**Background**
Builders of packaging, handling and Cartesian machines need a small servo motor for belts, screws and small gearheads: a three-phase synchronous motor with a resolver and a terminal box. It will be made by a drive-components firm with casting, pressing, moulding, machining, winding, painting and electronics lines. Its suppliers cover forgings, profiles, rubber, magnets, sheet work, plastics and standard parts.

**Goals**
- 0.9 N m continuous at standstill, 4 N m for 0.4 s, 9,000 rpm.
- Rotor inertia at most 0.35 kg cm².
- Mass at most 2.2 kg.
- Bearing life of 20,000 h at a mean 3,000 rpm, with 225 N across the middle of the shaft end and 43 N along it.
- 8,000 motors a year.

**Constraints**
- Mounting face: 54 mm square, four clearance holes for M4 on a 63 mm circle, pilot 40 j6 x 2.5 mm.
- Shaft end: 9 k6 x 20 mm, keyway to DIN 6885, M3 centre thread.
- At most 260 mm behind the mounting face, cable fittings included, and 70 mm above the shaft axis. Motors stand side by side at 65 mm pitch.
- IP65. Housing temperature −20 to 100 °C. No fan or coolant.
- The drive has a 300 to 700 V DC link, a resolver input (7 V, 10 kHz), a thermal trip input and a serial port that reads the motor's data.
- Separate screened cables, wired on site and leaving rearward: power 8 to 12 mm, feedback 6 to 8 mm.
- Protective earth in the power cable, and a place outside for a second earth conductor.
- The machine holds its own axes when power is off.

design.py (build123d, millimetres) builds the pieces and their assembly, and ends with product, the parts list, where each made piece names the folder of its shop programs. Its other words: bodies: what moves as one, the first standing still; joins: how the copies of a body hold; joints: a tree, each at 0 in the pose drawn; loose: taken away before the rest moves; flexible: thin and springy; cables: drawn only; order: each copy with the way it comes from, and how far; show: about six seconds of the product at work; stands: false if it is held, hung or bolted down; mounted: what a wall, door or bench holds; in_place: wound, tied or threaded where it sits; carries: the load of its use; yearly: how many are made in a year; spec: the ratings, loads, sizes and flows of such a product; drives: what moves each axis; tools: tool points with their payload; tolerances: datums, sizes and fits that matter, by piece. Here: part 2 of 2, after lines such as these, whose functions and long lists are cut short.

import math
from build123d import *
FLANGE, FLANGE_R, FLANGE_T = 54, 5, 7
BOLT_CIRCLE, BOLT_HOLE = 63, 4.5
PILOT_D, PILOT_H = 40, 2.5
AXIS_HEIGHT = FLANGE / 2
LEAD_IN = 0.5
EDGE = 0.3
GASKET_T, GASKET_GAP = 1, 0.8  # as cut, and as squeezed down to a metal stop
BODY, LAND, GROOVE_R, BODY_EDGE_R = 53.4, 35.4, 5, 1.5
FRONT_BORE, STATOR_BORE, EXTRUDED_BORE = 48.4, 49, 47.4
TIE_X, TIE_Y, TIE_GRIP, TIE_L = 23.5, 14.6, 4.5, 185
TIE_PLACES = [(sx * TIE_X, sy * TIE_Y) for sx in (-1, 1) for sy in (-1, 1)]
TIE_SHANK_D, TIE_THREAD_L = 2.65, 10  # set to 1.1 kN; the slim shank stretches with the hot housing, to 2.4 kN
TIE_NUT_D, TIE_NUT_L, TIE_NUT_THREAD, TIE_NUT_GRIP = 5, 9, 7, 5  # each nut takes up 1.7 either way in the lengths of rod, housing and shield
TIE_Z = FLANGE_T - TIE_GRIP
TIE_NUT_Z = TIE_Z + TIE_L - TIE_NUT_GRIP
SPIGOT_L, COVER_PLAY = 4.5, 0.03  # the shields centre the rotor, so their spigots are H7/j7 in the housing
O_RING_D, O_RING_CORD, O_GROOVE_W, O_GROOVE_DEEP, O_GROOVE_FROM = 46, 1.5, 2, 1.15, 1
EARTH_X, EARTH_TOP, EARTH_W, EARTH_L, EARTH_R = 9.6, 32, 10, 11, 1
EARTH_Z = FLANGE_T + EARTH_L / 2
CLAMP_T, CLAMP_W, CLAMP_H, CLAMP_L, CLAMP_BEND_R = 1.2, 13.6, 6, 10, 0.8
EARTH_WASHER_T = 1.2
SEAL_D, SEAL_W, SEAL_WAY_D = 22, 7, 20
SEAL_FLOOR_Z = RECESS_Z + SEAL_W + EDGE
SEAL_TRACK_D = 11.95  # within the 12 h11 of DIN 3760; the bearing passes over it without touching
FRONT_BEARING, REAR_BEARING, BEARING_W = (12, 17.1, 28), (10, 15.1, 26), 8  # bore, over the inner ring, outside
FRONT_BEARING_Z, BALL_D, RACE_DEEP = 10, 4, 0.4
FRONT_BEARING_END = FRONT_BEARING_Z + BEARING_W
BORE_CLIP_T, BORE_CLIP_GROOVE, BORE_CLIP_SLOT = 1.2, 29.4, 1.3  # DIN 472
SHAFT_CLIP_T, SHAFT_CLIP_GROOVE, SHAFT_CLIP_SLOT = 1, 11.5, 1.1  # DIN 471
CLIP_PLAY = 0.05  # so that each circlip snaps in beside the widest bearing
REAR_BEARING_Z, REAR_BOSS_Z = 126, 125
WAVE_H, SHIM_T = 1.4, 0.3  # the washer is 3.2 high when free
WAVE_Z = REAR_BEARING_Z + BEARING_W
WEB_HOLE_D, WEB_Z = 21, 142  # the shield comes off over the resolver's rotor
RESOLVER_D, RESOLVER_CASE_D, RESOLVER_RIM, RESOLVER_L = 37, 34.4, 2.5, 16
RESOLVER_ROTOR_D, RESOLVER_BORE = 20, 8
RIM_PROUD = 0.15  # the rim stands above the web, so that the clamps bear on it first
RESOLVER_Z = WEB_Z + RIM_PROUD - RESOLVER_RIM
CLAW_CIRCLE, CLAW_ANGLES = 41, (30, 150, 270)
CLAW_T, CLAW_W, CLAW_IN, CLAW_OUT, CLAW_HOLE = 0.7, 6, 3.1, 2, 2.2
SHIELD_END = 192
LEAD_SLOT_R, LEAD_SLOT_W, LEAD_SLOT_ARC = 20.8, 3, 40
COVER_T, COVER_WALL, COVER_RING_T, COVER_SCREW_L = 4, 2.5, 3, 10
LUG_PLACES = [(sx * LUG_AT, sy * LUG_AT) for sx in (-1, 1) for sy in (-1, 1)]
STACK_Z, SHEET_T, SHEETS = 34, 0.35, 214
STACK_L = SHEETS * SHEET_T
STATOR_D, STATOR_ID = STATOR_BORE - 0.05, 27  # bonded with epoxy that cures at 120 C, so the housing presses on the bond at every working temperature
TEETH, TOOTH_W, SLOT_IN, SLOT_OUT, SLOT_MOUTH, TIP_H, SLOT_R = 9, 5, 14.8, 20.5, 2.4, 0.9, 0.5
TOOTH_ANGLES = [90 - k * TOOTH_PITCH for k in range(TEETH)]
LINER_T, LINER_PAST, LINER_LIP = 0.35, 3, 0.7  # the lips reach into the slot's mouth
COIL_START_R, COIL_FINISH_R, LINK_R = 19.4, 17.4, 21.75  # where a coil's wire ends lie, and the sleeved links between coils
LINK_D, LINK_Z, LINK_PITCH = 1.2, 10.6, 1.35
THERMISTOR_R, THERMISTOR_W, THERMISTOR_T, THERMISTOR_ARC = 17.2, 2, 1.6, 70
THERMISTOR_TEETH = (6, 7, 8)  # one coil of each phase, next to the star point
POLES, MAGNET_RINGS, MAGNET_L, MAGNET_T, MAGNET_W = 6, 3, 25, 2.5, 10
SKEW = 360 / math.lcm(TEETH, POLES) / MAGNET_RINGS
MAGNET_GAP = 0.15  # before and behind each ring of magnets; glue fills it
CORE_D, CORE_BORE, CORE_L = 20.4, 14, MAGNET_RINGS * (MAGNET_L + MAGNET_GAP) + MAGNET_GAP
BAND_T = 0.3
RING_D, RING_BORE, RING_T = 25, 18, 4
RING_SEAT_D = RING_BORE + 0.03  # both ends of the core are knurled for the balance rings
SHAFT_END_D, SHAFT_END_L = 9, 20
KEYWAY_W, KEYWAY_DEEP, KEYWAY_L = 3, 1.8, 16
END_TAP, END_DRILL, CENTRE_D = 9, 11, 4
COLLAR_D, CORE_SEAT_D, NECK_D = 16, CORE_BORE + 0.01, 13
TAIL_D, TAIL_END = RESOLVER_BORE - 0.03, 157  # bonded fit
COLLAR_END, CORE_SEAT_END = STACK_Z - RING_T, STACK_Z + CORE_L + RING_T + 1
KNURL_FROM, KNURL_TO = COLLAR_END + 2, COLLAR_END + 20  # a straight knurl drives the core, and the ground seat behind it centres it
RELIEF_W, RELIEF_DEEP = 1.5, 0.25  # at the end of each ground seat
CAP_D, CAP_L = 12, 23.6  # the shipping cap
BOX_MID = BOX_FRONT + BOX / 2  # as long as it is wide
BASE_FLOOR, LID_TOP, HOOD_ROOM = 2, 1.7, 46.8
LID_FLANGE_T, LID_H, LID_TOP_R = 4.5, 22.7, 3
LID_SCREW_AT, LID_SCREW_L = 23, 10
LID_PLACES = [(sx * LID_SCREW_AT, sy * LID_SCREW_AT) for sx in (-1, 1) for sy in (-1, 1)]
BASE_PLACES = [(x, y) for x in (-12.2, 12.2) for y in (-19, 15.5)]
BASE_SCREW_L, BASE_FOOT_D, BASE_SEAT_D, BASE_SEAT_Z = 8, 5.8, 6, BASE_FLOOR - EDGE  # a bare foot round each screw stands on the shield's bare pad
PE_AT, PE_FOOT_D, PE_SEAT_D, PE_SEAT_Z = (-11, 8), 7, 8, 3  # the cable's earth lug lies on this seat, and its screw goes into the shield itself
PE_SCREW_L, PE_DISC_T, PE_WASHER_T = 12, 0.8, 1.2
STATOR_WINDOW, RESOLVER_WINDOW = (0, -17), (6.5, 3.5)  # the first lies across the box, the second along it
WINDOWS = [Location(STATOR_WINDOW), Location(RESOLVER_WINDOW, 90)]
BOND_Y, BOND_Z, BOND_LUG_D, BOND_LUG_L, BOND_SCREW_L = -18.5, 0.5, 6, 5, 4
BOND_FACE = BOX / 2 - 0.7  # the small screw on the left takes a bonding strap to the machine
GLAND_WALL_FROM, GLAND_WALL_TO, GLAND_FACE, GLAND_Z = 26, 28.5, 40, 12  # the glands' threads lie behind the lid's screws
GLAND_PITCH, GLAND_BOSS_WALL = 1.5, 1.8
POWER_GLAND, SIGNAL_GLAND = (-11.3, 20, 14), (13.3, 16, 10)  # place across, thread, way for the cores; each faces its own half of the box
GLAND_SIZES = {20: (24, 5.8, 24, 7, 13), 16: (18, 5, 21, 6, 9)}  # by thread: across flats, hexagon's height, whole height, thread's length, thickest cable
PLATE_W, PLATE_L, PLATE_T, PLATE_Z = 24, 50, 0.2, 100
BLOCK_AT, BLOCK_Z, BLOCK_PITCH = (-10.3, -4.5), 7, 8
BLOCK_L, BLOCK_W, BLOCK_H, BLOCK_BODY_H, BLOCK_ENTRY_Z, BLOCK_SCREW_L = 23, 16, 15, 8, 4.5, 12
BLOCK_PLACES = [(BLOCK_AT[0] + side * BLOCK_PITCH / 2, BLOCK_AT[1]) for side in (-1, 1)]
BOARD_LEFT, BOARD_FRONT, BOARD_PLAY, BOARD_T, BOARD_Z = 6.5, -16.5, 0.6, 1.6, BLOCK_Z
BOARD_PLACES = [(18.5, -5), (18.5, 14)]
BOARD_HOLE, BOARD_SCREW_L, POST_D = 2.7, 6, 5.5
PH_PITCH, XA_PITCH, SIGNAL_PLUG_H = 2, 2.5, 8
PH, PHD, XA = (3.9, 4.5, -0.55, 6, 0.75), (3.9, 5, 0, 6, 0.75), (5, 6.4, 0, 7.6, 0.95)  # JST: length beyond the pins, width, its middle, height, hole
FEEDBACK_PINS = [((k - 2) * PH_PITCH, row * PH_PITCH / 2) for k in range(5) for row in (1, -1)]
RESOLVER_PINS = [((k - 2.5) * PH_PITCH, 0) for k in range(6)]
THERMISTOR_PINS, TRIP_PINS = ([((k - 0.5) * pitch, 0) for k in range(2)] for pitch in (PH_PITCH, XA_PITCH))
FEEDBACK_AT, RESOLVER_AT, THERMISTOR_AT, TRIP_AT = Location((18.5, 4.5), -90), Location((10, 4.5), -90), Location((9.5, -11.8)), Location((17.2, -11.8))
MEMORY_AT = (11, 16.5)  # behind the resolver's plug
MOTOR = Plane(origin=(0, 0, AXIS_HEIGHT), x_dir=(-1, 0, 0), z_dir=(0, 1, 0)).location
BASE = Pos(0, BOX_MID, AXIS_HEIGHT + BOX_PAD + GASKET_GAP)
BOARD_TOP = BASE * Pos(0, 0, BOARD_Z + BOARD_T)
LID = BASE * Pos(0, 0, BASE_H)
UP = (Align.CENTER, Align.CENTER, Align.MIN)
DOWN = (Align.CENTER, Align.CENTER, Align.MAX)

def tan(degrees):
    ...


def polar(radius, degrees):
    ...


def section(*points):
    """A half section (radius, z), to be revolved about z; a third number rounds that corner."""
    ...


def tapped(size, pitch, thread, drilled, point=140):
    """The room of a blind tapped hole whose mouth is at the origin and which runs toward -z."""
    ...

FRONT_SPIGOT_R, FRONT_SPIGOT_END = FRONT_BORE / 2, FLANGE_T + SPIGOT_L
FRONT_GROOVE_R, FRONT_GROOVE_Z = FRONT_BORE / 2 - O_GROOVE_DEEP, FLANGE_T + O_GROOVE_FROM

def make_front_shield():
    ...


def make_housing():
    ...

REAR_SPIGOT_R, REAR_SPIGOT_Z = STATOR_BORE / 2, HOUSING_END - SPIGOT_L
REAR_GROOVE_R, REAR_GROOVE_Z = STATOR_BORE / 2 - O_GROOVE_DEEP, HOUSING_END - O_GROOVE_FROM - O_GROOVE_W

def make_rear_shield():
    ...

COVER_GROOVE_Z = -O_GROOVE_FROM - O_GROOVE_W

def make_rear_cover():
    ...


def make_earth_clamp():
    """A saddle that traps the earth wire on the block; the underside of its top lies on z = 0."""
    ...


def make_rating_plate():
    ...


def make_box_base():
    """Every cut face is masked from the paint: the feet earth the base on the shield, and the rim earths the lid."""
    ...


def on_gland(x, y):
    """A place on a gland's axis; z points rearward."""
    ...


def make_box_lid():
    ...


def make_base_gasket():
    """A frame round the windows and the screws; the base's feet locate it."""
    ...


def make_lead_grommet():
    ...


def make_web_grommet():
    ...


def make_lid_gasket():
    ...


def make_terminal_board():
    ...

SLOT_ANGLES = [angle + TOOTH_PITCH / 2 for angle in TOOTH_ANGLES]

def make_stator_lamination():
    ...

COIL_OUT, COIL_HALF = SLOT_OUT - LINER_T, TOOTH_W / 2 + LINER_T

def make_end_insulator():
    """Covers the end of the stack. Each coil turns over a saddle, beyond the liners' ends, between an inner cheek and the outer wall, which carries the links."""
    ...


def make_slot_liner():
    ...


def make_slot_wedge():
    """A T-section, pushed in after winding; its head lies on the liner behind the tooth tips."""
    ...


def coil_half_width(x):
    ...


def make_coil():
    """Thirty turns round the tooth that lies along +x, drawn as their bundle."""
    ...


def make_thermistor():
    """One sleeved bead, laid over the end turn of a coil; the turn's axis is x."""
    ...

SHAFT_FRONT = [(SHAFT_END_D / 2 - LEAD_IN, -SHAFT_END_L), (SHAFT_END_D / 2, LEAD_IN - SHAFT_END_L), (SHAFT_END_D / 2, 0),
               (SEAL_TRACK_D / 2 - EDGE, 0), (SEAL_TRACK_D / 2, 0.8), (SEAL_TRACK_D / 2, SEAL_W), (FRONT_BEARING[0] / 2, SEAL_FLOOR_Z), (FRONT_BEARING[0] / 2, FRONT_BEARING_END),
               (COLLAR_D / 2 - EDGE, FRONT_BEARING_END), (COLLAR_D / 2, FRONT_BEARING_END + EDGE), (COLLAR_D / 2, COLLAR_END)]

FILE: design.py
SHAFT_REAR = [(TAIL_D / 2 - LEAD_IN, TAIL_END), (TAIL_D / 2, TAIL_END - LEAD_IN), (TAIL_D / 2, RESOLVER_Z),
              (REAR_BEARING[0] / 2 - EDGE, RESOLVER_Z), (REAR_BEARING[0] / 2, RESOLVER_Z - 0.8), (REAR_BEARING[0] / 2, REAR_BEARING_Z),
              (NECK_D / 2 - EDGE, REAR_BEARING_Z), (NECK_D / 2, REAR_BEARING_Z - EDGE), (NECK_D / 2, CORE_SEAT_END + 1.5),
              (CORE_SEAT_D / 2, CORE_SEAT_END), (CORE_SEAT_D / 2, COLLAR_END)]
SHAFT_CLIP_Z = FRONT_BEARING_Z - SHAFT_CLIP_T - CLIP_PLAY
# Grooves as (diameter at the root, z of the front wall, width): the circlip's, and a relief at the end of each ground seat
FRONT_GROOVES = [(SHAFT_END_D - 2 * RELIEF_DEEP, -RELIEF_W, RELIEF_W), (SHAFT_CLIP_GROOVE, SHAFT_CLIP_Z, SHAFT_CLIP_SLOT),
                 (FRONT_BEARING[0] - 2 * RELIEF_DEEP, FRONT_BEARING_END - RELIEF_W, RELIEF_W)]
REAR_GROOVES = [(RESOLVER_BORE - 2 * RELIEF_DEEP, RESOLVER_Z, RELIEF_W), (REAR_BEARING[0] - 2 * RELIEF_DEEP, REAR_BEARING_Z, RELIEF_W),
                (CORE_BORE - 2 * RELIEF_DEEP, KNURL_TO, RELIEF_W)]


def make_shaft():
    cone = CENTRE_D / 2 / tan(30)
    with BuildPart() as shaft:
        revolve(section((0, -SHAFT_END_L), *SHAFT_FRONT, *SHAFT_REAR[::-1], (0, TAIL_END)), Axis.Z)
        with BuildSketch(Plane.XZ):
            for root, z, width in FRONT_GROOVES + REAR_GROOVES:
                with Locations((root / 2, z)):
                    Rectangle(3, width, align=Align.MIN)
            Polygon((0, -SHAFT_END_L), (CENTRE_D / 2, -SHAFT_END_L), (0, cone - SHAFT_END_L), align=None)  # centre holes
            Polygon((0, TAIL_END), (0, TAIL_END - cone), (CENTRE_D / 2, TAIL_END), align=None)
        revolve(axis=Axis.Z, mode=Mode.SUBTRACT)
        with Locations(Location((0, 0, -SHAFT_END_L), (180, 0, 0))):
            add(tapped(3, 0.5, END_TAP, END_DRILL), mode=Mode.SUBTRACT)
        with BuildSketch(Plane.XZ.offset(KEYWAY_DEEP - SHAFT_END_D / 2)):
            with Locations((0, -SHAFT_END_L / 2)):
                SlotOverall(KEYWAY_L, KEYWAY_W, rotation=90)
        extrude(amount=-KEYWAY_DEEP, mode=Mode.SUBTRACT)
    return shaft.part


def sleeve(bore, outside, length, edge=0.0):
    with BuildPart() as tube:
        Cylinder(outside / 2, length, align=UP)
        Hole(bore / 2)
        if edge:
            chamfer(tube.edges().filter_by(GeomType.CIRCLE), edge)
    return tube.part


CORE_END = [(RING_SEAT_D / 2 - EDGE, -RING_T), (RING_SEAT_D / 2, EDGE - RING_T), (RING_SEAT_D / 2, 0), (CORE_D / 2, 0)]


def make_rotor_core():
    """The magnets' seat runs from z = 0 to CORE_L, with a step for a balance ring at each end."""
    with BuildPart() as core:
        revolve(section((CORE_BORE / 2, CORE_L / 2), (CORE_BORE / 2, LEAD_IN - RING_T), (CORE_BORE / 2 + LEAD_IN, -RING_T), *CORE_END, (CORE_D / 2, CORE_L / 2)), Axis.Z)
        mirror(about=Plane.XY.offset(CORE_L / 2))
    return core.part


def make_balance_ring():
    return sleeve(RING_BORE, RING_D, RING_T, EDGE)


def make_magnet():
    with BuildPart() as magnet:
        with BuildSketch():
            Circle(CORE_D / 2 + MAGNET_T)
            Circle(CORE_D / 2, mode=Mode.SUBTRACT)
            Rectangle(CORE_D, MAGNET_W, align=(Align.MIN, Align.CENTER), mode=Mode.INTERSECT)
        extrude(amount=MAGNET_L)
    return magnet.part


def make_rotor_band():
    return sleeve(CORE_D + 2 * MAGNET_T, CORE_D + 2 * (MAGNET_T + BAND_T), CORE_L)


def make_resolver_clamp():
    """The screw's hole is at the origin; the nose, toward -x, lies on the resolver's rim and the heel on the web."""
    with BuildPart() as clamp:
        with BuildSketch() as flat:
            with Locations((-CLAW_IN, 0)):
                Rectangle(CLAW_IN + CLAW_OUT, CLAW_W, align=(Align.MIN, Align.CENTER))
            fillet(flat.vertices().group_by(Axis.X)[-1], 2)
            fillet(flat.vertices().group_by(Axis.X)[0], 0.6)
            Circle(CLAW_HOLE / 2, mode=Mode.SUBTRACT)
        extrude(amount=CLAW_T)
    return clamp.part


# ---------------------------------------------------------------- bought parts, to their usual sizes

def make_resolver_stator():
    rim, case, bore = RESOLVER_D / 2 - 0.01, RESOLVER_CASE_D / 2, RESOLVER_ROTOR_D / 2 + 0.3
    with BuildPart() as stator:  # laminations, winding heads and the transformer's outer half in a case with a clamping rim
        revolve(section((bore + 1.5, 0), (rim - EDGE, 0), (rim, EDGE), (rim, RESOLVER_RIM), (case, RESOLVER_RIM), (case, RESOLVER_L - LEAD_IN), (case - LEAD_IN, RESOLVER_L),
                        (bore, RESOLVER_L), (bore, 11), (bore + 1.5, 11), (bore + 1.5, 7.5), (bore, 7.5), (bore, 3), (bore + 1.5, 3)), Axis.Z)
    return stator.part


def make_resolver_rotor():
    bore, r = RESOLVER_BORE / 2, RESOLVER_ROTOR_D / 2
    with BuildPart() as rotor:
        revolve(section((bore, 0), (bore + 2, 0), (bore + 2, 0.8), (r - 1.2, 0.8), (r - 1.2, 3), (r, 3), (r, 7.5), (r - 1.2, 7.5), (r - 1.2, 11), (r, 11),
                        (r, RESOLVER_L), (bore, RESOLVER_L)), Axis.Z)
    return rotor.part


def ball_track(bearing, play=0.0):
    """The room that the balls run in; they are drawn with the outer ring."""
    with BuildPart() as track:
        with Locations((0, 0, BEARING_W / 2)):
            Torus((bearing[1] + BALL_D) / 2 - RACE_DEEP, BALL_D / 2 + play)
    return track.part


def make_inner_ring(bearing):
    with BuildPart() as ring:
        add(sleeve(bearing[0], bearing[1], BEARING_W))
        add(ball_track(bearing, 0.03), mode=Mode.SUBTRACT)
    return ring.part


def make_outer_ring(bearing):
    with BuildPart() as ring:
        add(sleeve(bearing[1] + 0.5, bearing[2], BEARING_W))
        chamfer(ring.edges().filter_by(GeomType.CIRCLE).group_by(SortBy.RADIUS)[-1], EDGE)
        add(ball_track(bearing))
    return ring.part


def make_shaft_seal():
    """The closed side lies on z = 0; the lip and its garter spring face +z."""
    r, rim, w = SEAL_TRACK_D / 2, SEAL_D / 2, SEAL_W
    with BuildPart() as seal:
        with BuildSketch(Plane.XZ):
            Polygon((rim - 0.35, 0), (rim, 0.7), (rim, w - 0.7), (rim - 0.2, w), (rim - 1.3, w), (rim - 1.4, 2), (r + 1.9, 2), (r + 1.9, w - 0.2), (r + 0.15, w - 0.2),
                    (r, w - 1), (r + 0.9, 2), (r + 1, 0), align=None)
            with Locations((r + 1.7, w - 1.4)):
                Circle(0.5)
        revolve(axis=Axis.Z)
    return seal.part


def make_bore_circlip():
    outer, wide, lug, hole, gap = BORE_CLIP_GROOVE / 2, 2.9, 4.8, 2, 5.4
    with BuildPart() as ring:
        with BuildSketch():
            Circle(outer)
            with Locations((0, -0.2 * wide)):
                Circle(outer - 0.8 * wide, mode=Mode.SUBTRACT)
            with Locations(*[(side * (gap / 2 + lug / 2), lug / 2 + 1.1 - outer) for side in (-1, 1)]):
                Circle(lug / 2)
                Circle(hole / 2, mode=Mode.SUBTRACT)
            Circle(outer, mode=Mode.INTERSECT)
            Rectangle(gap + 1, 2 * outer, align=(Align.CENTER, Align.MAX), mode=Mode.SUBTRACT)
        extrude(amount=BORE_CLIP_T)
    return ring.part


def make_shaft_circlip():
    inner, wide, lug, hole, gap = SHAFT_CLIP_GROOVE / 2, 1.8, 3.3, 1.7, 3.3
    with BuildPart() as ring:
        with BuildSketch():
            with Locations((0, 0.2 * wide)):
                Circle(inner + 0.8 * wide)
            with Locations(*[(side * (gap + lug) / 2, -inner - 0.7) for side in (-1, 1)]):
                Circle(lug / 2)
                Circle(hole / 2, mode=Mode.SUBTRACT)
            Circle(inner, mode=Mode.SUBTRACT)
            Rectangle(gap + 0.2, 2 * inner, align=(Align.CENTER, Align.MAX), mode=Mode.SUBTRACT)
        extrude(amount=SHAFT_CLIP_T)
    return ring.part


WAVE_ID, WAVE_OD, WAVE_T = 21.4, 25.6, 0.25
WAVES, WAVE_RINGS, WAVE_WELD = 4, 3, 0.01


def make_wave_washer():
    """Waved rings, spot-welded crest to crest, so that they share the travel."""
    pitch = (WAVE_H - WAVE_WELD) / WAVE_RINGS
    wave = (pitch + WAVE_WELD - WAVE_T) / 2
    rims = [Edge.make_spline([(*polar(d / 2, a), wave + wave * math.sin(math.radians(WAVES * a))) for a in range(0, 360, 10)], periodic=True) for d in (WAVE_ID, WAVE_OD)]
    with BuildPart() as washer:
        ring = extrude(Face.make_surface_from_curves(*rims), amount=WAVE_T, dir=(0, 0, 1), mode=Mode.PRIVATE)
        with Locations(*[Location((0, 0, k * pitch), k * 180 / WAVES) for k in range(WAVE_RINGS)]):
            add(ring)
    return washer.part


def make_bearing_shim():
    return sleeve(WAVE_ID - 0.4, WAVE_OD, SHIM_T)


def make_o_ring():
    with BuildPart() as ring:
        Torus((O_RING_D + O_RING_CORD) / 2, O_RING_CORD / 2)
    return ring.part


def make_shipping_cap():
    """The mouth is at z = 0, the dome toward +z; the bore is drawn stretched onto the shaft."""
    with BuildPart() as cap:
        for radius, length, round_off, mode in ((CAP_D / 2, CAP_L, CAP_D / 2 - 0.3, Mode.ADD), (SHAFT_END_D / 2 - 0.05, CAP_L - 1.5, 2.5, Mode.SUBTRACT)):
            with BuildSketch(Plane.XZ) as half:
                Rectangle(radius, length, align=Align.MIN)
                fillet(half.vertices().group_by(Axis.Y)[-1].sort_by(Axis.X)[-1], round_off)
            revolve(axis=Axis.Z, mode=mode)
        fillet(cap.edges().group_by(Axis.Z)[0].sort_by(SortBy.RADIUS)[-1], 0.8)
    return cap.part


def shank(size, length):
    with BuildPart() as rod:
        Cylinder(size / 2, length, align=DOWN)
        chamfer(rod.edges().sort_by(Axis.Z)[0], 0.12 * size)
    return rod.part


def make_cap_screw(size, length, head):
    key = {2: 1.5, 2.5: 2, 3: 2.5}[size]
    with BuildPart() as screw:
        Cylinder(head / 2, size, align=UP)
        chamfer(screw.edges().sort_by(Axis.Z)[-1], 0.1 * size)
        add(shank(size, length))
        with BuildSketch(Plane.XY.offset(size)):
            RegularPolygon(key / 2, 6, major_radius=False)
        extrude(amount=-0.55 * size, mode=Mode.SUBTRACT)
    return screw.part


def make_tie_rod():
    """The short thread, at z = 0, is set in the flange with thread lock."""
    waist, nut_end = TIE_SHANK_D / 2, TIE_L - TIE_THREAD_L
    with BuildPart() as rod:
        revolve(section((0, 0), (1.5 - EDGE, 0), (1.5, EDGE), (1.5, TIE_GRIP + 1), (waist, TIE_GRIP + 2), (waist, nut_end - 1), (1.5, nut_end),
                        (1.5, TIE_L - EDGE), (1.5 - EDGE, TIE_L), (0, TIE_L)), Axis.Z)
    return rod.part


def make_tie_nut():
    with BuildPart() as nut:
        add(sleeve(3, TIE_NUT_D, TIE_NUT_L))
        with BuildSketch(Plane.XY.offset(TIE_NUT_L)):
            RegularPolygon(1.52, 6, major_radius=False)
        extrude(amount=TIE_NUT_THREAD - TIE_NUT_L, mode=Mode.SUBTRACT)
    return nut.part


def make_pan_screw(size, length):
    head, high = {2.5: (5, 2.1), 3: (5.6, 2.4), 4: (8, 3.1)}[size]
    with BuildPart() as screw:
        Cylinder(head / 2, high, align=UP)
        fillet(screw.edges().sort_by(Axis.Z)[-1], 0.55 * high)
        add(shank(size, length))
        with BuildSketch(Plane.XY.offset(high)):
            Rectangle(size, 0.22 * size)
            Rectangle(0.22 * size, size)
        extrude(amount=-0.55 * high, mode=Mode.SUBTRACT)
    return screw.part


def make_earth_screw():
    head, high, slot = 8.5, 3.3, 1.2  # ISO 1207 M5 x 8
    with BuildPart() as screw:
        Cylinder(head / 2, high, align=UP)
        fillet(screw.edges().sort_by(Axis.Z)[-1], 0.5)
        add(shank(5, 8))
        with Locations((0, 0, high)):
            Box(head + 1, slot, 1.4, align=DOWN, mode=Mode.SUBTRACT)
    return screw.part


def make_spring_washer(bore, outside, thick):
    with BuildPart() as washer:
        add(sleeve(bore, outside, thick, 0.2))
        with Locations(Location((outside / 2, 0, thick / 2), (30, 0, 0))):
            Box(outside / 2, 0.3, 4 * thick, mode=Mode.SUBTRACT)
    return washer.part


def make_gland(thread):
    """The thread points to -z. Body, O-ring, screen contact, dome nut and blind insert are drawn as one"""
    flats, hexagon, high, long, cable = GLAND_SIZES[thread]
    with BuildPart() as gland:
        Cylinder(flats / 2 - 0.4, high, align=UP)
        fillet(gland.edges().sort_by(Axis.Z)[-1], flats / 6)
        for z, tall in ((0, hexagon), (hexagon + 1, 0.64 * high - hexagon - 1)):
            with BuildSketch(Plane.XY.offset(z)):
                RegularPolygon(flats / 2, 6, major_radius=False)
            extrude(amount=tall)
        Cylinder(thread / 2, long, align=DOWN)
        with Locations((0, 0, -long)):
            Cylinder(cable / 2 + 0.4, long + high / 2, align=UP, mode=Mode.SUBTRACT)
        with Locations((0, 0, high)):
            Cylinder(cable / 2 + 0.4, 2, align=DOWN, mode=Mode.SUBTRACT)
    return gland.part


def make_terminal_block():
    """Three poles, each with a wire entry at both ends and two clamp screws in their towers. Body and metal are drawn as one"""
    with BuildPart() as block:
        Box(BLOCK_L, BLOCK_W, BLOCK_BODY_H, align=UP)
        fillet(block.edges().filter_by(Axis.Z), 1)
        with GridLocations(BLOCK_PITCH, BLOCK_W / 2 + 0.4, 3, 2):
            Cylinder(3, BLOCK_H, align=UP)
            with Locations((0, 0, BLOCK_H)):
                Cylinder(2, 3, align=DOWN, mode=Mode.SUBTRACT)
                Box(3.6, 0.7, 3.9, align=DOWN, mode=Mode.SUBTRACT)
        with GridLocations(BLOCK_PITCH, BLOCK_W, 3, 2), Locations(Location((0, 0, BLOCK_ENTRY_Z), (90, 0, 0))):
            Cylinder(1.7, 6, mode=Mode.SUBTRACT)
        with GridLocations(BLOCK_PITCH, 0, 2, 1):
            Hole(BOARD_HOLE / 2)
    return block.part


def make_memory_chip():
    """SO-8, with its legs toward either side. Body and legs are drawn as one"""
    with BuildPart() as chip:
        with Locations((0, 0, 0.15)):
            Box(3.9, 4.9, 1.5, align=UP)
        with GridLocations(0, 1.27, 1, 4):
            Box(5, 0.4, 0.9, align=UP)
            Box(6, 0.4, 0.2, align=UP)
    return chip.part


SIGNAL_PIN_D, SIGNAL_HEADER_H = 0.6, 1.5


def make_signal_header(pins, series):
    beyond, width, middle, high, hole = series
    length = pins[-1][0] - pins[0][0] + beyond
    with BuildPart() as header:
        with Locations((0, middle)):
            Box(length, width, high, align=UP)
        with Locations((0, middle, SIGNAL_HEADER_H)):
            Box(length - 1, width - 1, high, align=UP, mode=Mode.SUBTRACT)
            Box(length - 4.4, width, high, align=(Align.CENTER, Align.MIN, Align.MIN), mode=Mode.SUBTRACT)  # key
        with Locations(*[(x, y, -3.2) for x, y in pins]):
            Cylinder((hole - 0.15) / 2, 8.5, align=UP)
    return header.part


def make_signal_plug(pins):
    beyond, width, middle = PH[:3]
    length = pins[-1][0] - pins[0][0] + beyond
    with BuildPart() as plug:
        with Locations((0, middle, SIGNAL_HEADER_H)):
            Box(length - 1.1, width - 1.1, SIGNAL_PLUG_H - SIGNAL_HEADER_H, align=UP)
            Box(length - 4.6, width / 2, SIGNAL_PLUG_H - SIGNAL_HEADER_H, align=(Align.CENTER, Align.MIN, Align.MIN))
        with Locations(*[(x, y, SIGNAL_HEADER_H) for x, y in pins]):
            Cylinder(SIGNAL_PIN_D / 2, 4.2, align=UP, mode=Mode.SUBTRACT)
    return plug.part


# ---------------------------------------------------------------- assembly

STACK_END = STACK_Z + STACK_L
MAGNET_ZS = [STACK_Z + MAGNET_GAP + ring * (MAGNET_L + MAGNET_GAP) for ring in range(MAGNET_RINGS)]
EARTH_SEAT = MOTOR * Pos(EARTH_X, EARTH_TOP, EARTH_Z) * Rot(-90, 0, 0)
GASKET_SET = (GASKET_GAP - GASKET_T) / 2
END_TURNS = [MOTOR * Rot(0, 0, angle) * Pos(0, 0, STACK_END + LINER_PAST) for angle in TOOTH_ANGLES]  # x is the axis of each coil's rear turn
PE_SEAT = BASE * Pos(*PE_AT, PE_SEAT_Z)
CLAW_HEEL = CLAW_CIRCLE / 2 + CLAW_OUT
CLAW = Pos(CLAW_HEEL, 0, WEB_Z) * Rot(0, math.degrees(math.atan(RIM_PROUD / (CLAW_HEEL - RESOLVER_D / 2))), 0) * Pos(-CLAW_OUT, 0, 0)

if __name__ == "__main__":
    lamination, liner, coil, magnet, lead_grommet = make_stator_lamination(), make_slot_liner(), make_coil(), make_magnet(), make_lead_grommet()
    insulator, balance_ring, o_ring, resolver_clamp = make_end_insulator(), make_balance_ring(), make_o_ring(), make_resolver_clamp()
    wedge, thermistor, tie_rod, tie_nut = make_slot_wedge(), make_thermistor(), make_tie_rod(), make_tie_nut()
    clamp_screw, base_screw, block_screw = make_cap_screw(2, 6, 3.8), make_cap_screw(3, BASE_SCREW_L, 5.5), make_cap_screw(2.5, BLOCK_SCREW_L, 4.5)
    lid_screw, cover_screw, board_screw = make_pan_screw(3, LID_SCREW_L), make_pan_screw(3, COVER_SCREW_L), make_pan_screw(2.5, BOARD_SCREW_L)
    assembly = Compound(children=[
        MOTOR * make_housing(),  # Housing-1
        MOTOR * make_front_shield(),  # Front shield-1
        MOTOR * make_rear_shield(),  # Rear shield-1
        MOTOR * Pos(0, 0, FRONT_GROOVE_Z + O_GROOVE_W / 2) * o_ring,  # O-ring-1
        MOTOR * Pos(0, 0, REAR_GROOVE_Z + O_GROOVE_W / 2) * o_ring,  # O-ring-2
        MOTOR * Pos(0, 0, SHIELD_END + COVER_GROOVE_Z + O_GROOVE_W / 2) * o_ring,  # O-ring-3
        *[MOTOR * Pos(x, y, TIE_Z) * tie_rod for x, y in TIE_PLACES],  # Tie rod, thread lock
        *[MOTOR * Pos(x, y, TIE_NUT_Z) * tie_nut for x, y in TIE_PLACES],  # Tie nut, thread lock
        MOTOR * Pos(0, 0, REAR_SPIGOT_Z) * Rot(0, 180, 0) * make_web_grommet(),  # Web grommet-1
        MOTOR * Pos(0, 0, SHIELD_END) * make_rear_cover(),  # Rear cover-1
        *[MOTOR * Pos(x, y, SHIELD_END + COVER_T) * cover_screw for x, y in LUG_PLACES],  # Cover screw, thread lock
        *[MOTOR * Pos(0, 0, STACK_Z + k * SHEET_T) * lamination for k in range(SHEETS)],  # Stator lamination
        MOTOR * Pos(0, 0, STACK_Z) * Rot(0, 180, 0) * insulator,  # End insulator-1
        MOTOR * Pos(0, 0, STACK_END) * insulator,  # End insulator-2
        *[MOTOR * Pos(0, 0, STACK_Z) * Rot(0, 0, angle) * liner for angle in SLOT_ANGLES],  # Slot liner
        *[MOTOR * Pos(0, 0, STACK_Z) * Rot(0, 0, angle) * coil for angle in TOOTH_ANGLES],  # Stator coil
        *[MOTOR * Pos(0, 0, STACK_Z) * Rot(0, 0, angle) * wedge for angle in SLOT_ANGLES],  # Slot wedge
        *[END_TURNS[tooth] * thermistor for tooth in THERMISTOR_TEETH],  # Thermistor
        MOTOR * make_shaft(),  # Shaft-1
        MOTOR * Pos(0, 0, STACK_Z) * make_rotor_core(),  # Rotor core-1
        *[MOTOR * Pos(0, 0, z) * balance_ring for z in (COLLAR_END, STACK_Z + CORE_L)],  # Balance ring
        *[MOTOR * Pos(0, 0, z) * Rot(0, 0, pole * 360 / POLES + ring * SKEW) * magnet for ring, z in enumerate(MAGNET_ZS) for pole in range(POLES)],  # Magnet
        MOTOR * Pos(0, 0, STACK_Z) * make_rotor_band(),  # Rotor band-1
        MOTOR * Pos(0, 0, FRONT_BEARING_Z) * make_inner_ring(FRONT_BEARING),  # Front bearing inner ring-1
        MOTOR * Pos(0, 0, FRONT_BEARING_Z) * make_outer_ring(FRONT_BEARING),  # Front bearing outer ring-1
        MOTOR * Pos(0, 0, FRONT_BEARING_END + CLIP_PLAY) * make_bore_circlip(),  # Bore circlip-1
        MOTOR * Pos(0, 0, SHAFT_CLIP_Z) * make_shaft_circlip(),  # Shaft circlip-1
        MOTOR * Pos(0, 0, SEAL_FLOOR_Z) * Rot(180, 0, 0) * make_shaft_seal(),  # Shaft seal-1
        MOTOR * Pos(0, 0, REAR_BEARING_Z) * make_inner_ring(REAR_BEARING),  # Rear bearing inner ring-1
        MOTOR * Pos(0, 0, REAR_BEARING_Z) * make_outer_ring(REAR_BEARING),  # Rear bearing outer ring-1
        MOTOR * Pos(0, 0, WAVE_Z) * make_wave_washer(),  # Wave washer-1
        MOTOR * Pos(0, 0, WAVE_Z + WAVE_H) * make_bearing_shim(),  # Bearing shim-1
        MOTOR * Pos(0, 0, RESOLVER_Z) * make_resolver_rotor(),  # Resolver rotor-1
        MOTOR * Pos(0, 0, RESOLVER_Z) * make_resolver_stator(),  # Resolver stator-1
        *[MOTOR * Rot(0, 0, angle) * CLAW * resolver_clamp for angle in CLAW_ANGLES],  # Resolver clamp
        *[MOTOR * Rot(0, 0, angle) * Pos(CLAW_CIRCLE / 2, 0, WEB_Z + RIM_PROUD + CLAW_T) * clamp_screw for angle in CLAW_ANGLES],  # Clamp screw, thread lock
        BASE * Pos(0, 0, GASKET_SET - GASKET_GAP) * make_base_gasket(),  # Base gasket-1
        BASE * make_box_base(),  # Box base-1
        *[BASE * Pos(x, y, BASE_SEAT_Z) * base_screw for x, y in BASE_PLACES],  # Base screw, thread lock
        *[BASE * Pos(0, 0, BASE_FLOOR) * place * lead_grommet for place in WINDOWS],  # Lead grommet
        BASE * Pos(-BOND_FACE, BOND_Y, BOND_Z) * Rot(0, -90, 0) * make_pan_screw(2.5, BOND_SCREW_L),  # Bonding screw, thread lock-1
        BASE * Pos(0, 0, BOARD_Z) * make_terminal_board(),  # Terminal board-1
        BOARD_TOP * Pos(*MEMORY_AT) * make_memory_chip(),  # Memory chip-1

        *[BOARD_TOP * Pos(x, y) * board_screw for x, y in BOARD_PLACES],  # Board screw, thread lock
        BOARD_TOP * FEEDBACK_AT * make_signal_header(FEEDBACK_PINS, PHD),  # Feedback header-1
        BOARD_TOP * RESOLVER_AT * make_signal_header(RESOLVER_PINS, PH),  # Resolver socket-1
        BOARD_TOP * RESOLVER_AT * make_signal_plug(RESOLVER_PINS),  # Resolver plug-1
        BOARD_TOP * THERMISTOR_AT * make_signal_header(THERMISTOR_PINS, PH),  # Thermistor socket-1
        BOARD_TOP * THERMISTOR_AT * make_signal_plug(THERMISTOR_PINS),  # Thermistor plug-1
        BOARD_TOP * TRIP_AT * make_signal_header(TRIP_PINS, XA),  # Trip header-1
        BASE * Pos(*BLOCK_AT, BLOCK_Z) * make_terminal_block(),  # Terminal block-1
        *[BASE * Pos(x, y, BLOCK_Z + BLOCK_BODY_H) * block_screw for x, y in BLOCK_PLACES],  # Block screw, thread lock
        PE_SEAT * sleeve(4.3, 9, PE_DISC_T),  # Earth lug washer-1
        PE_SEAT * Pos(0, 0, PE_DISC_T) * make_spring_washer(4.1, 7, PE_WASHER_T),  # Inner earth washer-1
        PE_SEAT * Pos(0, 0, PE_DISC_T + PE_WASHER_T) * make_pan_screw(4, PE_SCREW_L),  # Inner earth screw-1
        LID * Pos(0, 0, -GASKET_GAP) * make_lid_gasket(),  # Lid gasket-1
        LID * make_box_lid(),  # Box lid-1
        *[LID * Pos(x, y, LID_FLANGE_T) * lid_screw for x, y in LID_PLACES],  # Lid screw, thread lock
        LID * on_gland(POWER_GLAND[0], GLAND_FACE) * make_gland(POWER_GLAND[1]),  # Power gland-1
        LID * on_gland(SIGNAL_GLAND[0], GLAND_FACE) * make_gland(SIGNAL_GLAND[1]),  # Feedback gland-1
        EARTH_SEAT * make_earth_clamp(),  # Earth clamp-1
        EARTH_SEAT * Pos(0, 0, CLAMP_T) * Rot(0, 0, 270) * make_spring_washer(5.1, 9.2, EARTH_WASHER_T),  # Earth washer-1
        EARTH_SEAT * Pos(0, 0, CLAMP_T + EARTH_WASHER_T) * Rot(0, 0, 63) * make_earth_screw(),  # Earth screw-1
        Pos(BODY / 2, PLATE_Z, AXIS_HEIGHT) * Rot(0, 90, 90) * make_rating_plate(),  # Rating plate-1
        MOTOR * Pos(0, 0, -0.4) * Rot(180, 0, 0) * make_shipping_cap(),  # Shipping cap-1
    ])


def at(frame, x, y, z):
    return (frame * Pos(x, y, z)).position


def lead(d, finish, *corners):
    """A lead that runs straight between its corners and rounds each at a little over three diameters."""
    way = lambda a, b: (b - a).normalized()
    through = [(corners[0], way(*corners[:2]))]
    for a, b, c in zip(corners, corners[1:], corners[2:]):
        back = 3.15 * d * tan(way(a, b).get_angle(way(b, c)) / 2)
        through += [(b - way(a, b) * back, way(a, b)), (b + way(b, c) * back, way(b, c))]
    through.append((corners[-1], way(*corners[-2:])))
    return {"d": d, "finish": finish, "through": [["stator", list(point), list(direction)] for point, direction in through]}


def on_head(tooth, turn=0, x=COIL_START_R, above=0.0):
    """A point on the rear end turn of a coil, so many degrees past its crown toward the next coil."""
    return at(END_TURNS[tooth] * Rot(turn, 0, 0), x, 0, coil_half_width(x) + above)


def behind(radius, angle, z):
    return at(MOTOR, *polar(radius, angle), STACK_END + z)


def coil_link(first):
    """The wire from one coil to the next of its phase, in a glass sleeve. Each phase has its own level on the insulator's wall, where it is laced and set in resin."""
    last, z = first + 3, LINK_Z + first % 3 * LINK_PITCH
    way = [(COIL_FINISH_R, 12), *[(LINK_R, past) for past in range(34, 91, 14)], (COIL_START_R, 108)]
    return lead(LINK_D, "#c9a35c plastic", on_head(first, -10, COIL_FINISH_R), *[behind(radius, TOOTH_ANGLES[first] - past, z) for radius, past in way], on_head(last))


def star_link(first):
    """Joins the ends of two phases, sleeved like the links and under them."""
    way = [behind(LINK_R, TOOTH_ANGLES[first] - past, LINK_Z - LINK_PITCH) for past in (13, 27)]
    return lead(LINK_D, "#c9a35c plastic", on_head(first, 10, COIL_OUT, -0.8), *way, on_head(first + 1, -10, COIL_OUT, -0.8))


def through_web(angle, rise):
    """Along the lined slot in the rear shield's web and up through the stator's window, to that height in the box."""
    x, y = polar(LEAD_SLOT_R, angle)
    return [at(MOTOR, x, y, BOX_MID + STATOR_WINDOW[1] - 1), at(BASE, -x, STATOR_WINDOW[1] - 1, rise)]


def phase_lead(phase, finish):
    """0.5 mm2, PTFE, 1,000 V, with a ferrule: from a coil through one end of the web's slot into the terminal block."""
    angle, start = 84 - 5 * phase, TOOTH_ANGLES[phase]
    sweep = [behind(LEAD_SLOT_R, (start + angle) / 2, 17.3), behind(LEAD_SLOT_R, angle, 22.2)] if phase == 2 else [behind(LEAD_SLOT_R, angle, 19)]
    pole, entry = BLOCK_AT[0] + (1 - phase) * BLOCK_PITCH, BLOCK_Z + BLOCK_ENTRY_Z
    return lead(1.6, finish, on_head(phase), behind(COIL_START_R, start, 13.2), *sweep, *through_web(angle, (4.5, 5.5, 4.2)[phase]),
                at(BASE, pole, STATOR_WINDOW[1] - 1, entry), at(BASE, pole, BLOCK_AT[1] - BLOCK_W / 2 + 3, entry))


def into_plug(socket, pin, top):
    return [at(BOARD_TOP * socket, *pin, z) for z in (top - BOARD_Z - BOARD_T, SIGNAL_PLUG_H)]


def resolver_lead(k, finish):
    """From the resolver through its own window and round the board's edge into its plug."""
    x, y, top = BOARD_LEFT - 1.2, (RESOLVER_AT * Pos(*RESOLVER_PINS[k])).position.Y, 19.5
    level = 11 + 0.8 * k
    return lead(0.7, finish, *[at(MOTOR, -x, level, z) for z in (RESOLVER_Z + RESOLVER_L, BOX_MID + y)], at(BASE, x, y, top), *into_plug(RESOLVER_AT, RESOLVER_PINS[k], top))


def on_bead(tooth, end, side=0):
    return on_head(tooth, end * THERMISTOR_ARC / 2, THERMISTOR_R + 0.55 * side, THERMISTOR_T / 2)


def thermistor_wires():
    """Double-insulated. The three beads lie in series; their two leads keep to the other end of the web's slot, 5 mm and more from the phases."""
    first, middle, last = THERMISTOR_TEETH
    back = [behind(THERMISTOR_R - 0.6, TOOTH_ANGLES[first] - past, z) for past, z in ((20, 8.2), (34, 11.4), (52, 11.4), (70, 11.4), (88, 11.4))]
    starts = [[on_bead(last, 1), behind(THERMISTOR_R + 1, 103.5, 8.5), behind(LEAD_SLOT_R, 103.5, 15)], [on_bead(first, 1, -1), *back, behind(THERMISTOR_R + 1, 107, 12.5), behind(LEAD_SLOT_R, 107, 18)]]
    series = [lead(1.1, "yellow plastic", on_bead(a, 1, 1), on_bead(b, -1, 1)) for a, b in ((first, middle), (middle, last))]
    return [*series, *[lead(1.1, "white plastic", *start, *through_web(angle, 20.5), *into_plug(THERMISTOR_AT, pin, 20.5)) for start, angle, pin in zip(starts, (103.5, 107), THERMISTOR_PINS)]]


def copies(name, count):
    return [f"{name}-{k + 1}" for k in range(count)]


def put(names, way, travel):
    return {"put": [names] if isinstance(names, str) else names, "from": way, "travel": travel}


def thread(size, pitch, start, end, male=True):
    return {"male": male, "d": size, "pitch": pitch, "from": [0, 0, start], "to": [0, 0, end]}


REAR, FRONT, ABOVE, LEFT, RIGHT = [0, 1, 0], [0, -1, 0], [0, 0, 1], [-1, 0, 0], [1, 0, 0]
BLACK = "#1c1c20 paint"
SHEET_NAMES, LINERS, COILS, MAGNETS = copies("Stator lamination", SHEETS), copies("Slot liner", TEETH), copies("Stator coil", TEETH), copies("Magnet", POLES * MAGNET_RINGS)
WEDGES, BEADS = copies("Slot wedge", TEETH), copies("Thermistor", len(THERMISTOR_TEETH))
HEADERS = ["Feedback header-1", "Resolver socket-1", "Thermistor socket-1", "Trip header-1"]
FRONT_RINGS, REAR_RINGS = ["Front bearing inner ring-1", "Front bearing outer ring-1"], ["Rear bearing inner ring-1", "Rear bearing outer ring-1"]
RESOLVER = "frameless resolver, size 15, two poles, 7 V 10 kHz, bore 8"
# Clearance C3 leaves the bearings play on their k6 seats when the rotor is hot
BEARING_6001 = {"bought": "deep-groove ball bearing 6001 2RZ C3, 12 x 28 x 8, sealed, polyurea grease", "material": "bearing steel 100Cr6", "finish": "bright steel"}
BEARING_6000 = {"bought": "deep-groove ball bearing 6000 2RZ C3, 10 x 26 x 8, sealed, polyurea grease", "material": "bearing steel 100Cr6", "finish": "bright steel"}
SHAFT_MIDDLE = [0, -SHAFT_END_L / 2, AXIS_HEIGHT]
SPIGOT_BAND = [-0.01, 0.015]  # j7

product = {
    "name": "AC servo motor with resolver, 54 mm flange",
    "yearly": 8000,
    "pieces": {
        "Housing": {"folder": "housing", "material": "aluminium 6063-T6", "finish": BLACK},
        "Front shield": {"folder": "front_shield", "material": "aluminium A380", "finish": "bright aluminium"},
        "Rear shield": {"folder": "rear_shield", "material": "aluminium A380", "finish": BLACK},
        "Rear cover": {"folder": "rear_cover", "material": "aluminium A380", "finish": BLACK},
        "Box base": {"folder": "box_base", "material": "aluminium A380", "finish": BLACK},
        "Box lid": {"folder": "box_lid", "material": "aluminium A380", "finish": BLACK},
        "Base gasket": {"folder": "base_gasket", "material": "rubber FKM", "finish": "black rubber"},
        "Lid gasket": {"folder": "lid_gasket", "material": "rubber FKM", "finish": "black rubber"},
        "Lead grommet": {"folder": "lead_grommet", "material": "silicone", "finish": "#8a3a28 rubber"},
        "Web grommet": {"folder": "web_grommet", "material": "silicone", "finish": "#8a3a28 rubber"},
        "Stator lamination": {"folder": "stator_lamination", "material": "electrical steel M270-35A", "finish": "grey steel"},
        "End insulator": {"folder": "end_insulator", "material": "PPS-GF40", "finish": "#d8cba8 plastic"},
        "Slot liner": {"folder": "slot_liner", "material": "PET", "finish": "white plastic"},  # the film is faced with aramid paper on both sides, class H
        "Slot wedge": {"folder": "slot_wedge", "material": "PPS-GF40", "finish": "#d8cba8 plastic"},
        "Shaft": {"folder": "shaft", "material": "steel C45", "finish": "bright steel"},
        "Rotor core": {"folder": "rotor_core", "material": "mild steel S235", "finish": "bright steel"},
        "Balance ring": {"folder": "balance_ring", "material": "brass C360", "finish": "brass"},
        "Resolver clamp": {"folder": "resolver_clamp", "material": "spring steel", "finish": "blackened steel"},
        "Earth clamp": {"folder": "earth_clamp", "material": "steel DC01", "finish": "blackened steel"},  # black zinc
        "Terminal board": {"folder": "terminal_board", "material": "FR4", "finish": "green plastic"},
        "Rating plate": {"folder": "rating_plate", "material": "PET", "finish": "#b9bcc0 plastic"},
        "Stator coil": {"bought": "enamelled copper winding wire 0.56 mm, class H, 30 turns", "material": "copper", "finish": "copper", "grams": 12.5},
        "Thermistor": {"bought": "bead of a triple PTC thermistor DIN 44082, 155 C, in two polyester shrink caps, reinforced insulation, 4 kV", "material": "PET", "finish": "blue plastic", "grams": 0.1},
        "Magnet": {"bought": "arc magnet NdFeB N38UH, 25 x 10 x 2.5, nickel-plated", "material": "neodymium", "finish": "nickel", "grams": 4.9},
        "Rotor band": {"bought": "glass-fibre banding tape 5 x 0.15 with epoxy, two layers", "material": "glass fibre", "finish": "#3a3a34 plastic", "grams": 3.5},
        "Resolver stator": {"bought": RESOLVER, "material": "steel", "finish": "bright steel", "grams": 62},
        "Resolver rotor": {"bought": RESOLVER, "material": "steel", "finish": "copper", "grams": 26},
        "Front bearing inner ring": BEARING_6001,
        "Front bearing outer ring": BEARING_6001,
        "Rear bearing inner ring": BEARING_6000,
        "Rear bearing outer ring": BEARING_6000,
        "Bore circlip": {"bought": "bore circlip DIN 472 28 x 1.2, groove 29.4 x 1.3", "material": "spring steel", "finish": "blackened spring steel", "grams": 1.8, "flexible": True},
        "Shaft circlip": {"bought": "shaft circlip DIN 471 12 x 1, groove 11.5 x 1.1", "material": "spring steel", "finish": "blackened spring steel", "grams": 0.5, "flexible": True},
        "Wave washer": {"bought": "wave spring washer for bearing 6000, 25.6 x 21.4 x 0.25, three rings of four waves crest to crest, 40 N", "material": "spring steel", "finish": "bright steel",
                        "grams": 0.9, "flexible": True},
        "Bearing shim": {"bought": "bearing shim ring 21 x 25.6 x 0.3", "material": "spring steel", "finish": "bright steel", "grams": 0.4},
        "Shaft seal": {"bought": "rotary shaft seal 12 x 22 x 7, type A, FKM", "material": "rubber FKM", "finish": "#3b2420 rubber", "grams": 4.1},
        "O-ring": {"bought": "ORING 46x1.5", "material": "rubber FKM", "finish": "#4a2c24 rubber"},  # fitted with silicone grease
        "Tie rod, thread lock": {"bought": f"motor tie rod M3 x {TIE_L}, both threads rolled on a {TIE_SHANK_D} shank, 10.9", "material": "steel", "finish": "zinc steel", "grams": 8.2,
                                 "threads": [thread(3, 0.5, TIE_GRIP + 1, 0), thread(3, 0.5, TIE_L - TIE_THREAD_L, TIE_L)]},
        "Tie nut, thread lock": {"bought": f"round sleeve nut M3, {TIE_NUT_D} x {TIE_NUT_L}, hexagon socket 3, class 10", "material": "steel", "finish": "zinc steel", "grams": 0.9,
                                 "threads": [thread(3, 0.5, 0, TIE_NUT_THREAD, male=False)]},
        "Clamp screw, thread lock": {"bought": "ISO4762 M2x6"},
        "Base screw, thread lock": {"bought": f"ISO4762 M3x{BASE_SCREW_L}"},
        "Cover screw, thread lock": {"bought": f"ISO7045 M3x{COVER_SCREW_L}", "finish": "blackened steel"},
        "Lid screw, thread lock": {"bought": f"ISO7045 M3x{LID_SCREW_L}", "finish": "blackened steel"},
        "Board screw, thread lock": {"bought": f"ISO7045 M2.5x{BOARD_SCREW_L}"},
        "Bonding screw, thread lock": {"bought": f"ISO7045 M2.5x{BOND_SCREW_L}", "finish": "blackened steel"},
        "Block screw, thread lock": {"bought": f"ISO4762 M2.5x{BLOCK_SCREW_L}"},
        "Inner earth screw": {"bought": f"ISO7045 M4x{PE_SCREW_L}"},
        "Earth screw": {"bought": "slotted cheese head screw ISO 1207 M5 x 8, black zinc", "material": "steel", "finish": "blackened steel", "grams": 2.6, "threads": [thread(5, 0.8, 0, -8)]},
        "Earth washer": {"bought": "spring lock washer M5, DIN 127 B, 5.1 x 9.2 x 1.2", "material": "spring steel", "finish": "blackened steel", "grams": 0.4},
        "Inner earth washer": {"bought": "spring lock washer M4, DIN 7980, square section, 4.1 x 7 x 1.2", "material": "spring steel", "finish": "zinc steel", "grams": 0.2},
        "Earth lug washer": {"bought": "ISO7089 M4"},
        "Terminal block": {"bought": "feed-through terminal block, 3 poles, pitch 8, 2.5 mm2, 630 V, 24 A, 130 C", "material": "melamine", "finish": "#d9c9a0 plastic", "grams": 9},
        "Feedback header": {"bought": "JST PHD header, 10 pins, 250 V, 3 A, 105 C", "material": "PA6-GF30 V0", "finish": "white plastic", "grams": 0.5},
        "Resolver socket": {"bought": "JST PH header, 6 pins, 100 V, 2 A, 105 C", "material": "PA6 V0", "finish": "white plastic", "grams": 0.4},
        "Resolver plug": {"bought": "JST PH plug PHR-6 with crimp contacts, 100 V, 2 A, 105 C", "material": "PA6 V0", "finish": "white plastic", "grams": 0.4},
        "Thermistor socket": {"bought": "JST PH header, 2 pins, 100 V, 2 A, 105 C", "material": "PA6 V0", "finish": "white plastic", "grams": 0.2},
        "Thermistor plug": {"bought": "JST PH plug PHR-2 with crimp contacts, 100 V, 2 A, 105 C", "material": "PA6 V0", "finish": "white plastic", "grams": 0.2},
        "Trip header": {"bought": "JST XA header, 2 pins, 250 V, 3 A, 105 C", "material": "PA6-GF30 V0", "finish": "white plastic", "grams": 0.3},
        "Memory chip": {"bought": "serial memory 24C02, I2C, 2 kbit, SO-8, 5 V, 125 C", "material": "FR4", "finish": "#1c1c20 plastic", "grams": 0.1},  # moulded in filled epoxy
        "Power gland": {"bought": "brass EMC cable gland M20 x 1.5 with screen contact, O-ring and blind insert, cable 7 to 13 mm, IP68", "material": "brass", "finish": "nickel-plated",
                        "grams": 47, "threads": [thread(POWER_GLAND[1], GLAND_PITCH, 0, -GLAND_SIZES[POWER_GLAND[1]][3])]},
        "Feedback gland": {"bought": "brass EMC cable gland M16 x 1.5 with screen contact, O-ring and blind insert, cable 5 to 9 mm, IP68", "material": "brass", "finish": "nickel-plated",
                           "grams": 26, "threads": [thread(SIGNAL_GLAND[1], GLAND_PITCH, 0, -GLAND_SIZES[SIGNAL_GLAND[1]][3])]},
        "Shipping cap": {"bought": "dip-moulded soft vinyl cap 9 x 22", "material": "TPE", "finish": "#f5401c plastic", "grams": 1.3},
    },
    "bodies": {
        "stator": ["Housing-1"],
        "rotor": ["Shaft-1", "Rotor core-1", *copies("Balance ring", 2), *MAGNETS, "Rotor band-1", FRONT_RINGS[0], REAR_RINGS[0], "Shaft circlip-1", "Resolver rotor-1"],
        "cap": ["Shipping cap-1"],
    },
    "joins": [
        *[[a, b, "glue"] for a, b in zip(SHEET_NAMES, SHEET_NAMES[1:])],  # the strip's bonding varnish, baked under pressure
        *[[sheet, "Housing-1", "glue"] for sheet in (SHEET_NAMES[0], SHEET_NAMES[SHEETS // 2], SHEET_NAMES[-1])],
        ["End insulator-1", SHEET_NAMES[0], "glue"], ["End insulator-2", SHEET_NAMES[-1], "glue"],  # impregnating resin, as are the next four
        *[[liner, "End insulator-2", "glue"] for liner in LINERS],
        *[[coil, liner, "glue"] for coil, liner in zip(COILS, LINERS)],
        *[[wedge, liner, "glue"] for wedge, liner in zip(WEDGES, LINERS)],
        *[[bead, COILS[tooth], "glue"] for bead, tooth in zip(BEADS, THERMISTOR_TEETH)],
        *[[part, "Shaft-1", "press"] for part in ("Rotor core-1", FRONT_RINGS[0], REAR_RINGS[0])],
        *[[ring, "Rotor core-1", "press"] for ring in copies("Balance ring", 2)],
        *[[magnet, "Rotor core-1", "glue"] for magnet in MAGNETS],
        *[["Rotor band-1", magnet, "glue"] for magnet in MAGNETS],
        ["Resolver rotor-1", "Shaft-1", "glue"],
        ["Shaft seal-1", "Front shield-1", "press"],
        *[[bush, "Box base-1", "snap"] for bush in copies("Lead grommet", 2)],
        ["Web grommet-1", "Rear shield-1", "snap"],
        *[[header, "Terminal board-1", "solder"] for header in HEADERS],
        ["Memory chip-1", "Terminal board-1", "solder"],
        ["Lid gasket-1", "Box base-1", "glue"],  # it stays in its rebate while the box is open
        *[[f"{name} plug-1", f"{name} socket-1", "press"] for name in ("Resolver", "Thermistor")],  # held by their contacts' grip and a detent
        ["Rating plate-1", "Housing-1", "glue"],
    ],
    "joints": [
        {"name": "shaft", "type": "hinge", "on": "stator", "moves": "rotor", "at": [0, 0, AXIS_HEIGHT], "axis": FRONT},
        {"name": "cap", "type": "slide", "on": "rotor", "moves": "cap", "at": [0, 0, AXIS_HEIGHT], "axis": FRONT, "range": [0, 45], "loose": True},
    ],
    # Ninety turns a phase and 0.63 mWb a pole give 18 V per 1,000 rpm between terminals and 0.2 N m per ampere. The rotor has 0.28 kg cm2.
    "drives": [{"joint": "shaft", "by": [COILS[0], "Rotor core-1"], "rated": 0.9, "peak": 4, "speed": 9000 * 6, "brake": False}],
    "tools": [{"on": "Shaft-1", "at": SHAFT_MIDDLE, "payload_kg": 23}],
    "carries": [{"on": ["Shaft-1"], "newtons": 225}],
    # Power: three phases from the drive's inverter, mains to 480 V and link 300 to 700 V, 5.1 A at standstill and 23 A for 0.4 s (amplitudes),
    #   through the power gland to the terminal block and by three leads to the coils, three a phase, in star. Fuses and the overcurrent trip lie in the drive.
    # Earth: the cable's ring lug under the inner earth screw, which is threaded into the rear shield; from there through bare, screwed-up faces
    #   to housing, cover, base and lid. Both screens end all round in their glands. The outer clamp takes a second conductor.
    # Thermistors: in series, two leads to their plug, then the trip header and the power cable's pair to the drive's trip input, 5 V, 1 mA.
    # Resolver: 7 V, 10 kHz, 50 mA from the drive; excitation, sine and cosine by six leads to its plug and the feedback header.
    # Memory: 5 V, ground, clock and data by the board's tracks to the feedback header's other four pins, for the drive's serial port.
    "cables": [
        *[phase_lead(k, f"{colour} plastic") for k, colour in enumerate(("black", "yellow", "red"))],
        *[coil_link(k) for k in range(6)], *[star_link(k) for k in (6, 7)],
        *[resolver_lead(k, f"{colour} plastic") for k, colour in enumerate(("#e8a0a0", "#f0e8a0", "red", "black", "yellow", "blue"))],
        *thermistor_wires(),
    ],
    "order": [
        {"group": "wound stator", "steps": [
            {"put": SHEET_NAMES[:1]},
            *[put(sheet, REAR, 5) for sheet in SHEET_NAMES[1:]],
            put(LINERS, REAR, 80), put("End insulator-1", FRONT, 5), put("End insulator-2", REAR, 5),
            {"put": COILS, "in_place": "wound"},
            put(WEDGES, REAR, 97), put(BEADS, REAR, 12)]},
        {"group": "rotor", "steps": [
            {"put": ["Shaft-1"]},
            put("Rotor core-1", REAR, 130), put("Balance ring-1", FRONT, 60), put("Balance ring-2", REAR, 50),
            *[put(magnet, list(at(MOTOR, *polar(1, k * 360 / POLES + k // POLES * SKEW), 0) - MOTOR.position), 10) for k, magnet in enumerate(MAGNETS)],
            {"put": ["Rotor band-1"], "in_place": "wound"},
            put(REAR_RINGS, REAR, 35), put("Resolver rotor-1", REAR, 20)]},
        {"group": "drive end", "steps": [
            {"put": ["Front shield-1"]},
            put(FRONT_RINGS, REAR, 15), put("Bore circlip-1", REAR, 8), put("O-ring-1", REAR, 15), put(copies("Tie rod, thread lock", 4), REAR, 22),
            put("@rotor", REAR, 45), put("Shaft circlip-1", FRONT, 32), put("Shaft seal-1", FRONT, 30)]},  # a fitting sleeve takes the lip over keyway and shoulder
        {"group": "rear end", "steps": [
            {"put": ["Rear shield-1"]},
            put("Bearing shim-1", FRONT, 15), put("Wave washer-1", FRONT, 15), put("O-ring-2", FRONT, 15), put("Web grommet-1", FRONT, 20)]},
        {"group": "cover", "steps": [{"put": ["Rear cover-1"]}, put("O-ring-3", FRONT, 8)]},
        {"group": "board", "steps": [{"put": ["Terminal board-1"]}, put("Memory chip-1", ABOVE, 8), put(HEADERS, ABOVE, 8)]},
        {"group": "lid", "steps": [{"put": ["Box lid-1"]}, put("Power gland-1", REAR, 10), put("Feedback gland-1", REAR, 30)]},
        {"put": ["Housing-1"]},
        put("@wound stator", REAR, 122),  # it slides in wet with epoxy, and cures on a mandrel that centres it and turns its leads to the top
        put("@drive end", FRONT, TIE_L - 2),
        put("@rear end", REAR, 65),  # the stator's leads have no ferrules or plug yet
        put(copies("Tie nut, thread lock", 4), REAR, 15),
        put("Resolver stator-1", REAR, 55),
        put(copies("Resolver clamp", 3), REAR, 52), put(copies("Clamp screw, thread lock", 3), REAR, 58),  # tightened once the resolver is turned to zero
        put("Base gasket-1", ABOVE, 10), put("Box base-1", ABOVE, 15), put(copies("Base screw, thread lock", 4), ABOVE, 20), put(copies("Lead grommet", 2), ABOVE, 15),
        put("Earth lug washer-1", ABOVE, 12), put("Inner earth washer-1", ABOVE, 12), put("Inner earth screw-1", ABOVE, 22),
        put("Terminal block-1", ABOVE, 10), put(copies("Block screw, thread lock", 2), ABOVE, 22),
        put("@board", ABOVE, 15), put(copies("Board screw, thread lock", 2), ABOVE, 20),
        put(["Resolver plug-1", "Thermistor plug-1"], ABOVE, 12),  # the resolver comes with its plug, which passes its window
        put("@cover", REAR, 12), put(copies("Cover screw, thread lock", 4), REAR, 15),
        put("Lid gasket-1", ABOVE, 20), put("@lid", ABOVE, 25), put(copies("Lid screw, thread lock", 4), ABOVE, 32),
        put("Bonding screw, thread lock-1", LEFT, 8),
        put("Earth clamp-1", ABOVE, 8), put("Earth washer-1", ABOVE, 5), put("Earth screw-1", ABOVE, 12),
        put("Rating plate-1", RIGHT, 5),
        put("Shipping cap-1", FRONT, 25),
    ],
    "show": [
        {"move": {"cap": 45}, "seconds": 1},
        {"move": {"shaft": 90}, "seconds": 0.5}, {"move": {"shaft": 180}, "seconds": 0.5},
        {"move": {"shaft": 1080}, "seconds": 2.2}, {"move": {"shaft": 0}, "seconds": 2.2},
    ],
    "tolerances": {
        "Front shield": {"datums": [[0, PILOT_D / 2 + 3, 0], [PILOT_D / 2, 0, -1]], "features": [
            {"at": [PILOT_D / 2, 0, -1], "size": [-0.005, 0.011]},  # j6
            {"at": [FRONT_SPIGOT_R, 0, FRONT_SPIGOT_END - 2 * LEAD_IN], "size": SPIGOT_BAND},
            {"at": [SEAL_D / 2, 0, SEAL_W / 2], "size": "H8", "position": 0.05, "ra": 1.6},
            {"at": [FRONT_BEARING[2] / 2, 0, FRONT_BEARING_Z + BEARING_W / 2], "size": "H7", "position": 0.03, "ra": 0.8}]},
        "Rear shield": {"features": [
            {"at": [REAR_SPIGOT_R, 0, REAR_SPIGOT_Z + 2 * LEAD_IN], "size": SPIGOT_BAND},
            {"at": [REAR_BEARING[2] / 2, 0, REAR_BEARING_Z + BEARING_W / 2], "size": "H7", "position": 0.03, "ra": 0.8},
            {"at": [RESOLVER_D / 2, 0, RESOLVER_Z + 1], "size": "H7", "position": 0.04},
            {"at": [FRONT_BORE / 2, 0, SHIELD_END - SPIGOT_L / 2], "size": "H8", "ra": 1.6}]},
        "Housing": {"features": [
            {"at": [STATOR_BORE / 2, 0, STACK_Z + STACK_L / 2], "size": "H7", "ra": 1.6},
            {"at": [FRONT_BORE / 2, 0, FLANGE_T + SPIGOT_L / 2], "size": "H7", "ra": 1.6}]},
        "Stator lamination": {"features": [{"at": [STATOR_D / 2, 0, SHEET_T / 2], "size": [-0.04, 0.04]}]},
        "Rotor core": {"features": [{"at": [CORE_BORE / 2, 0, CORE_L / 2], "size": "H7"}]},
        "Shaft": {"features": [
            {"at": [SHAFT_END_D / 2, 0, -SHAFT_END_L / 2], "size": [0, 0.01]},
            {"at": [SEAL_TRACK_D / 2, 0, SEAL_W / 2], "size": "h8", "ra": 0.4},
            {"at": [FRONT_BEARING[0] / 2, 0, FRONT_BEARING_Z + BEARING_W / 2], "size": [0, 0.012], "ra": 0.4},
            {"at": [REAR_BEARING[0] / 2, 0, REAR_BEARING_Z + BEARING_W / 2], "size": [0, 0.01], "ra": 0.4},
            {"at": [CORE_SEAT_D / 2, 0, STACK_Z + CORE_L / 2], "size": "js6"}]},
    },
    "stands": False,
    "mounted": ["Front shield-1"],
    "spec": {
        "grams": 2000, "ip": 65, "rpm": 9000, "celsius": [-20, 100],
        "mates": [["Front shield-1", f"PCD {BOLT_CIRCLE}"]],
        "loads": [{"joint": "shaft", "newton_metres": 4}, {"on": "Shaft-1", "newtons": 225, "way": [0, 0, -1], "at": SHAFT_MIDDLE},
                  {"on": "Shaft-1", "newtons": 43, "way": REAR, "at": SHAFT_MIDDLE}],
    },
}
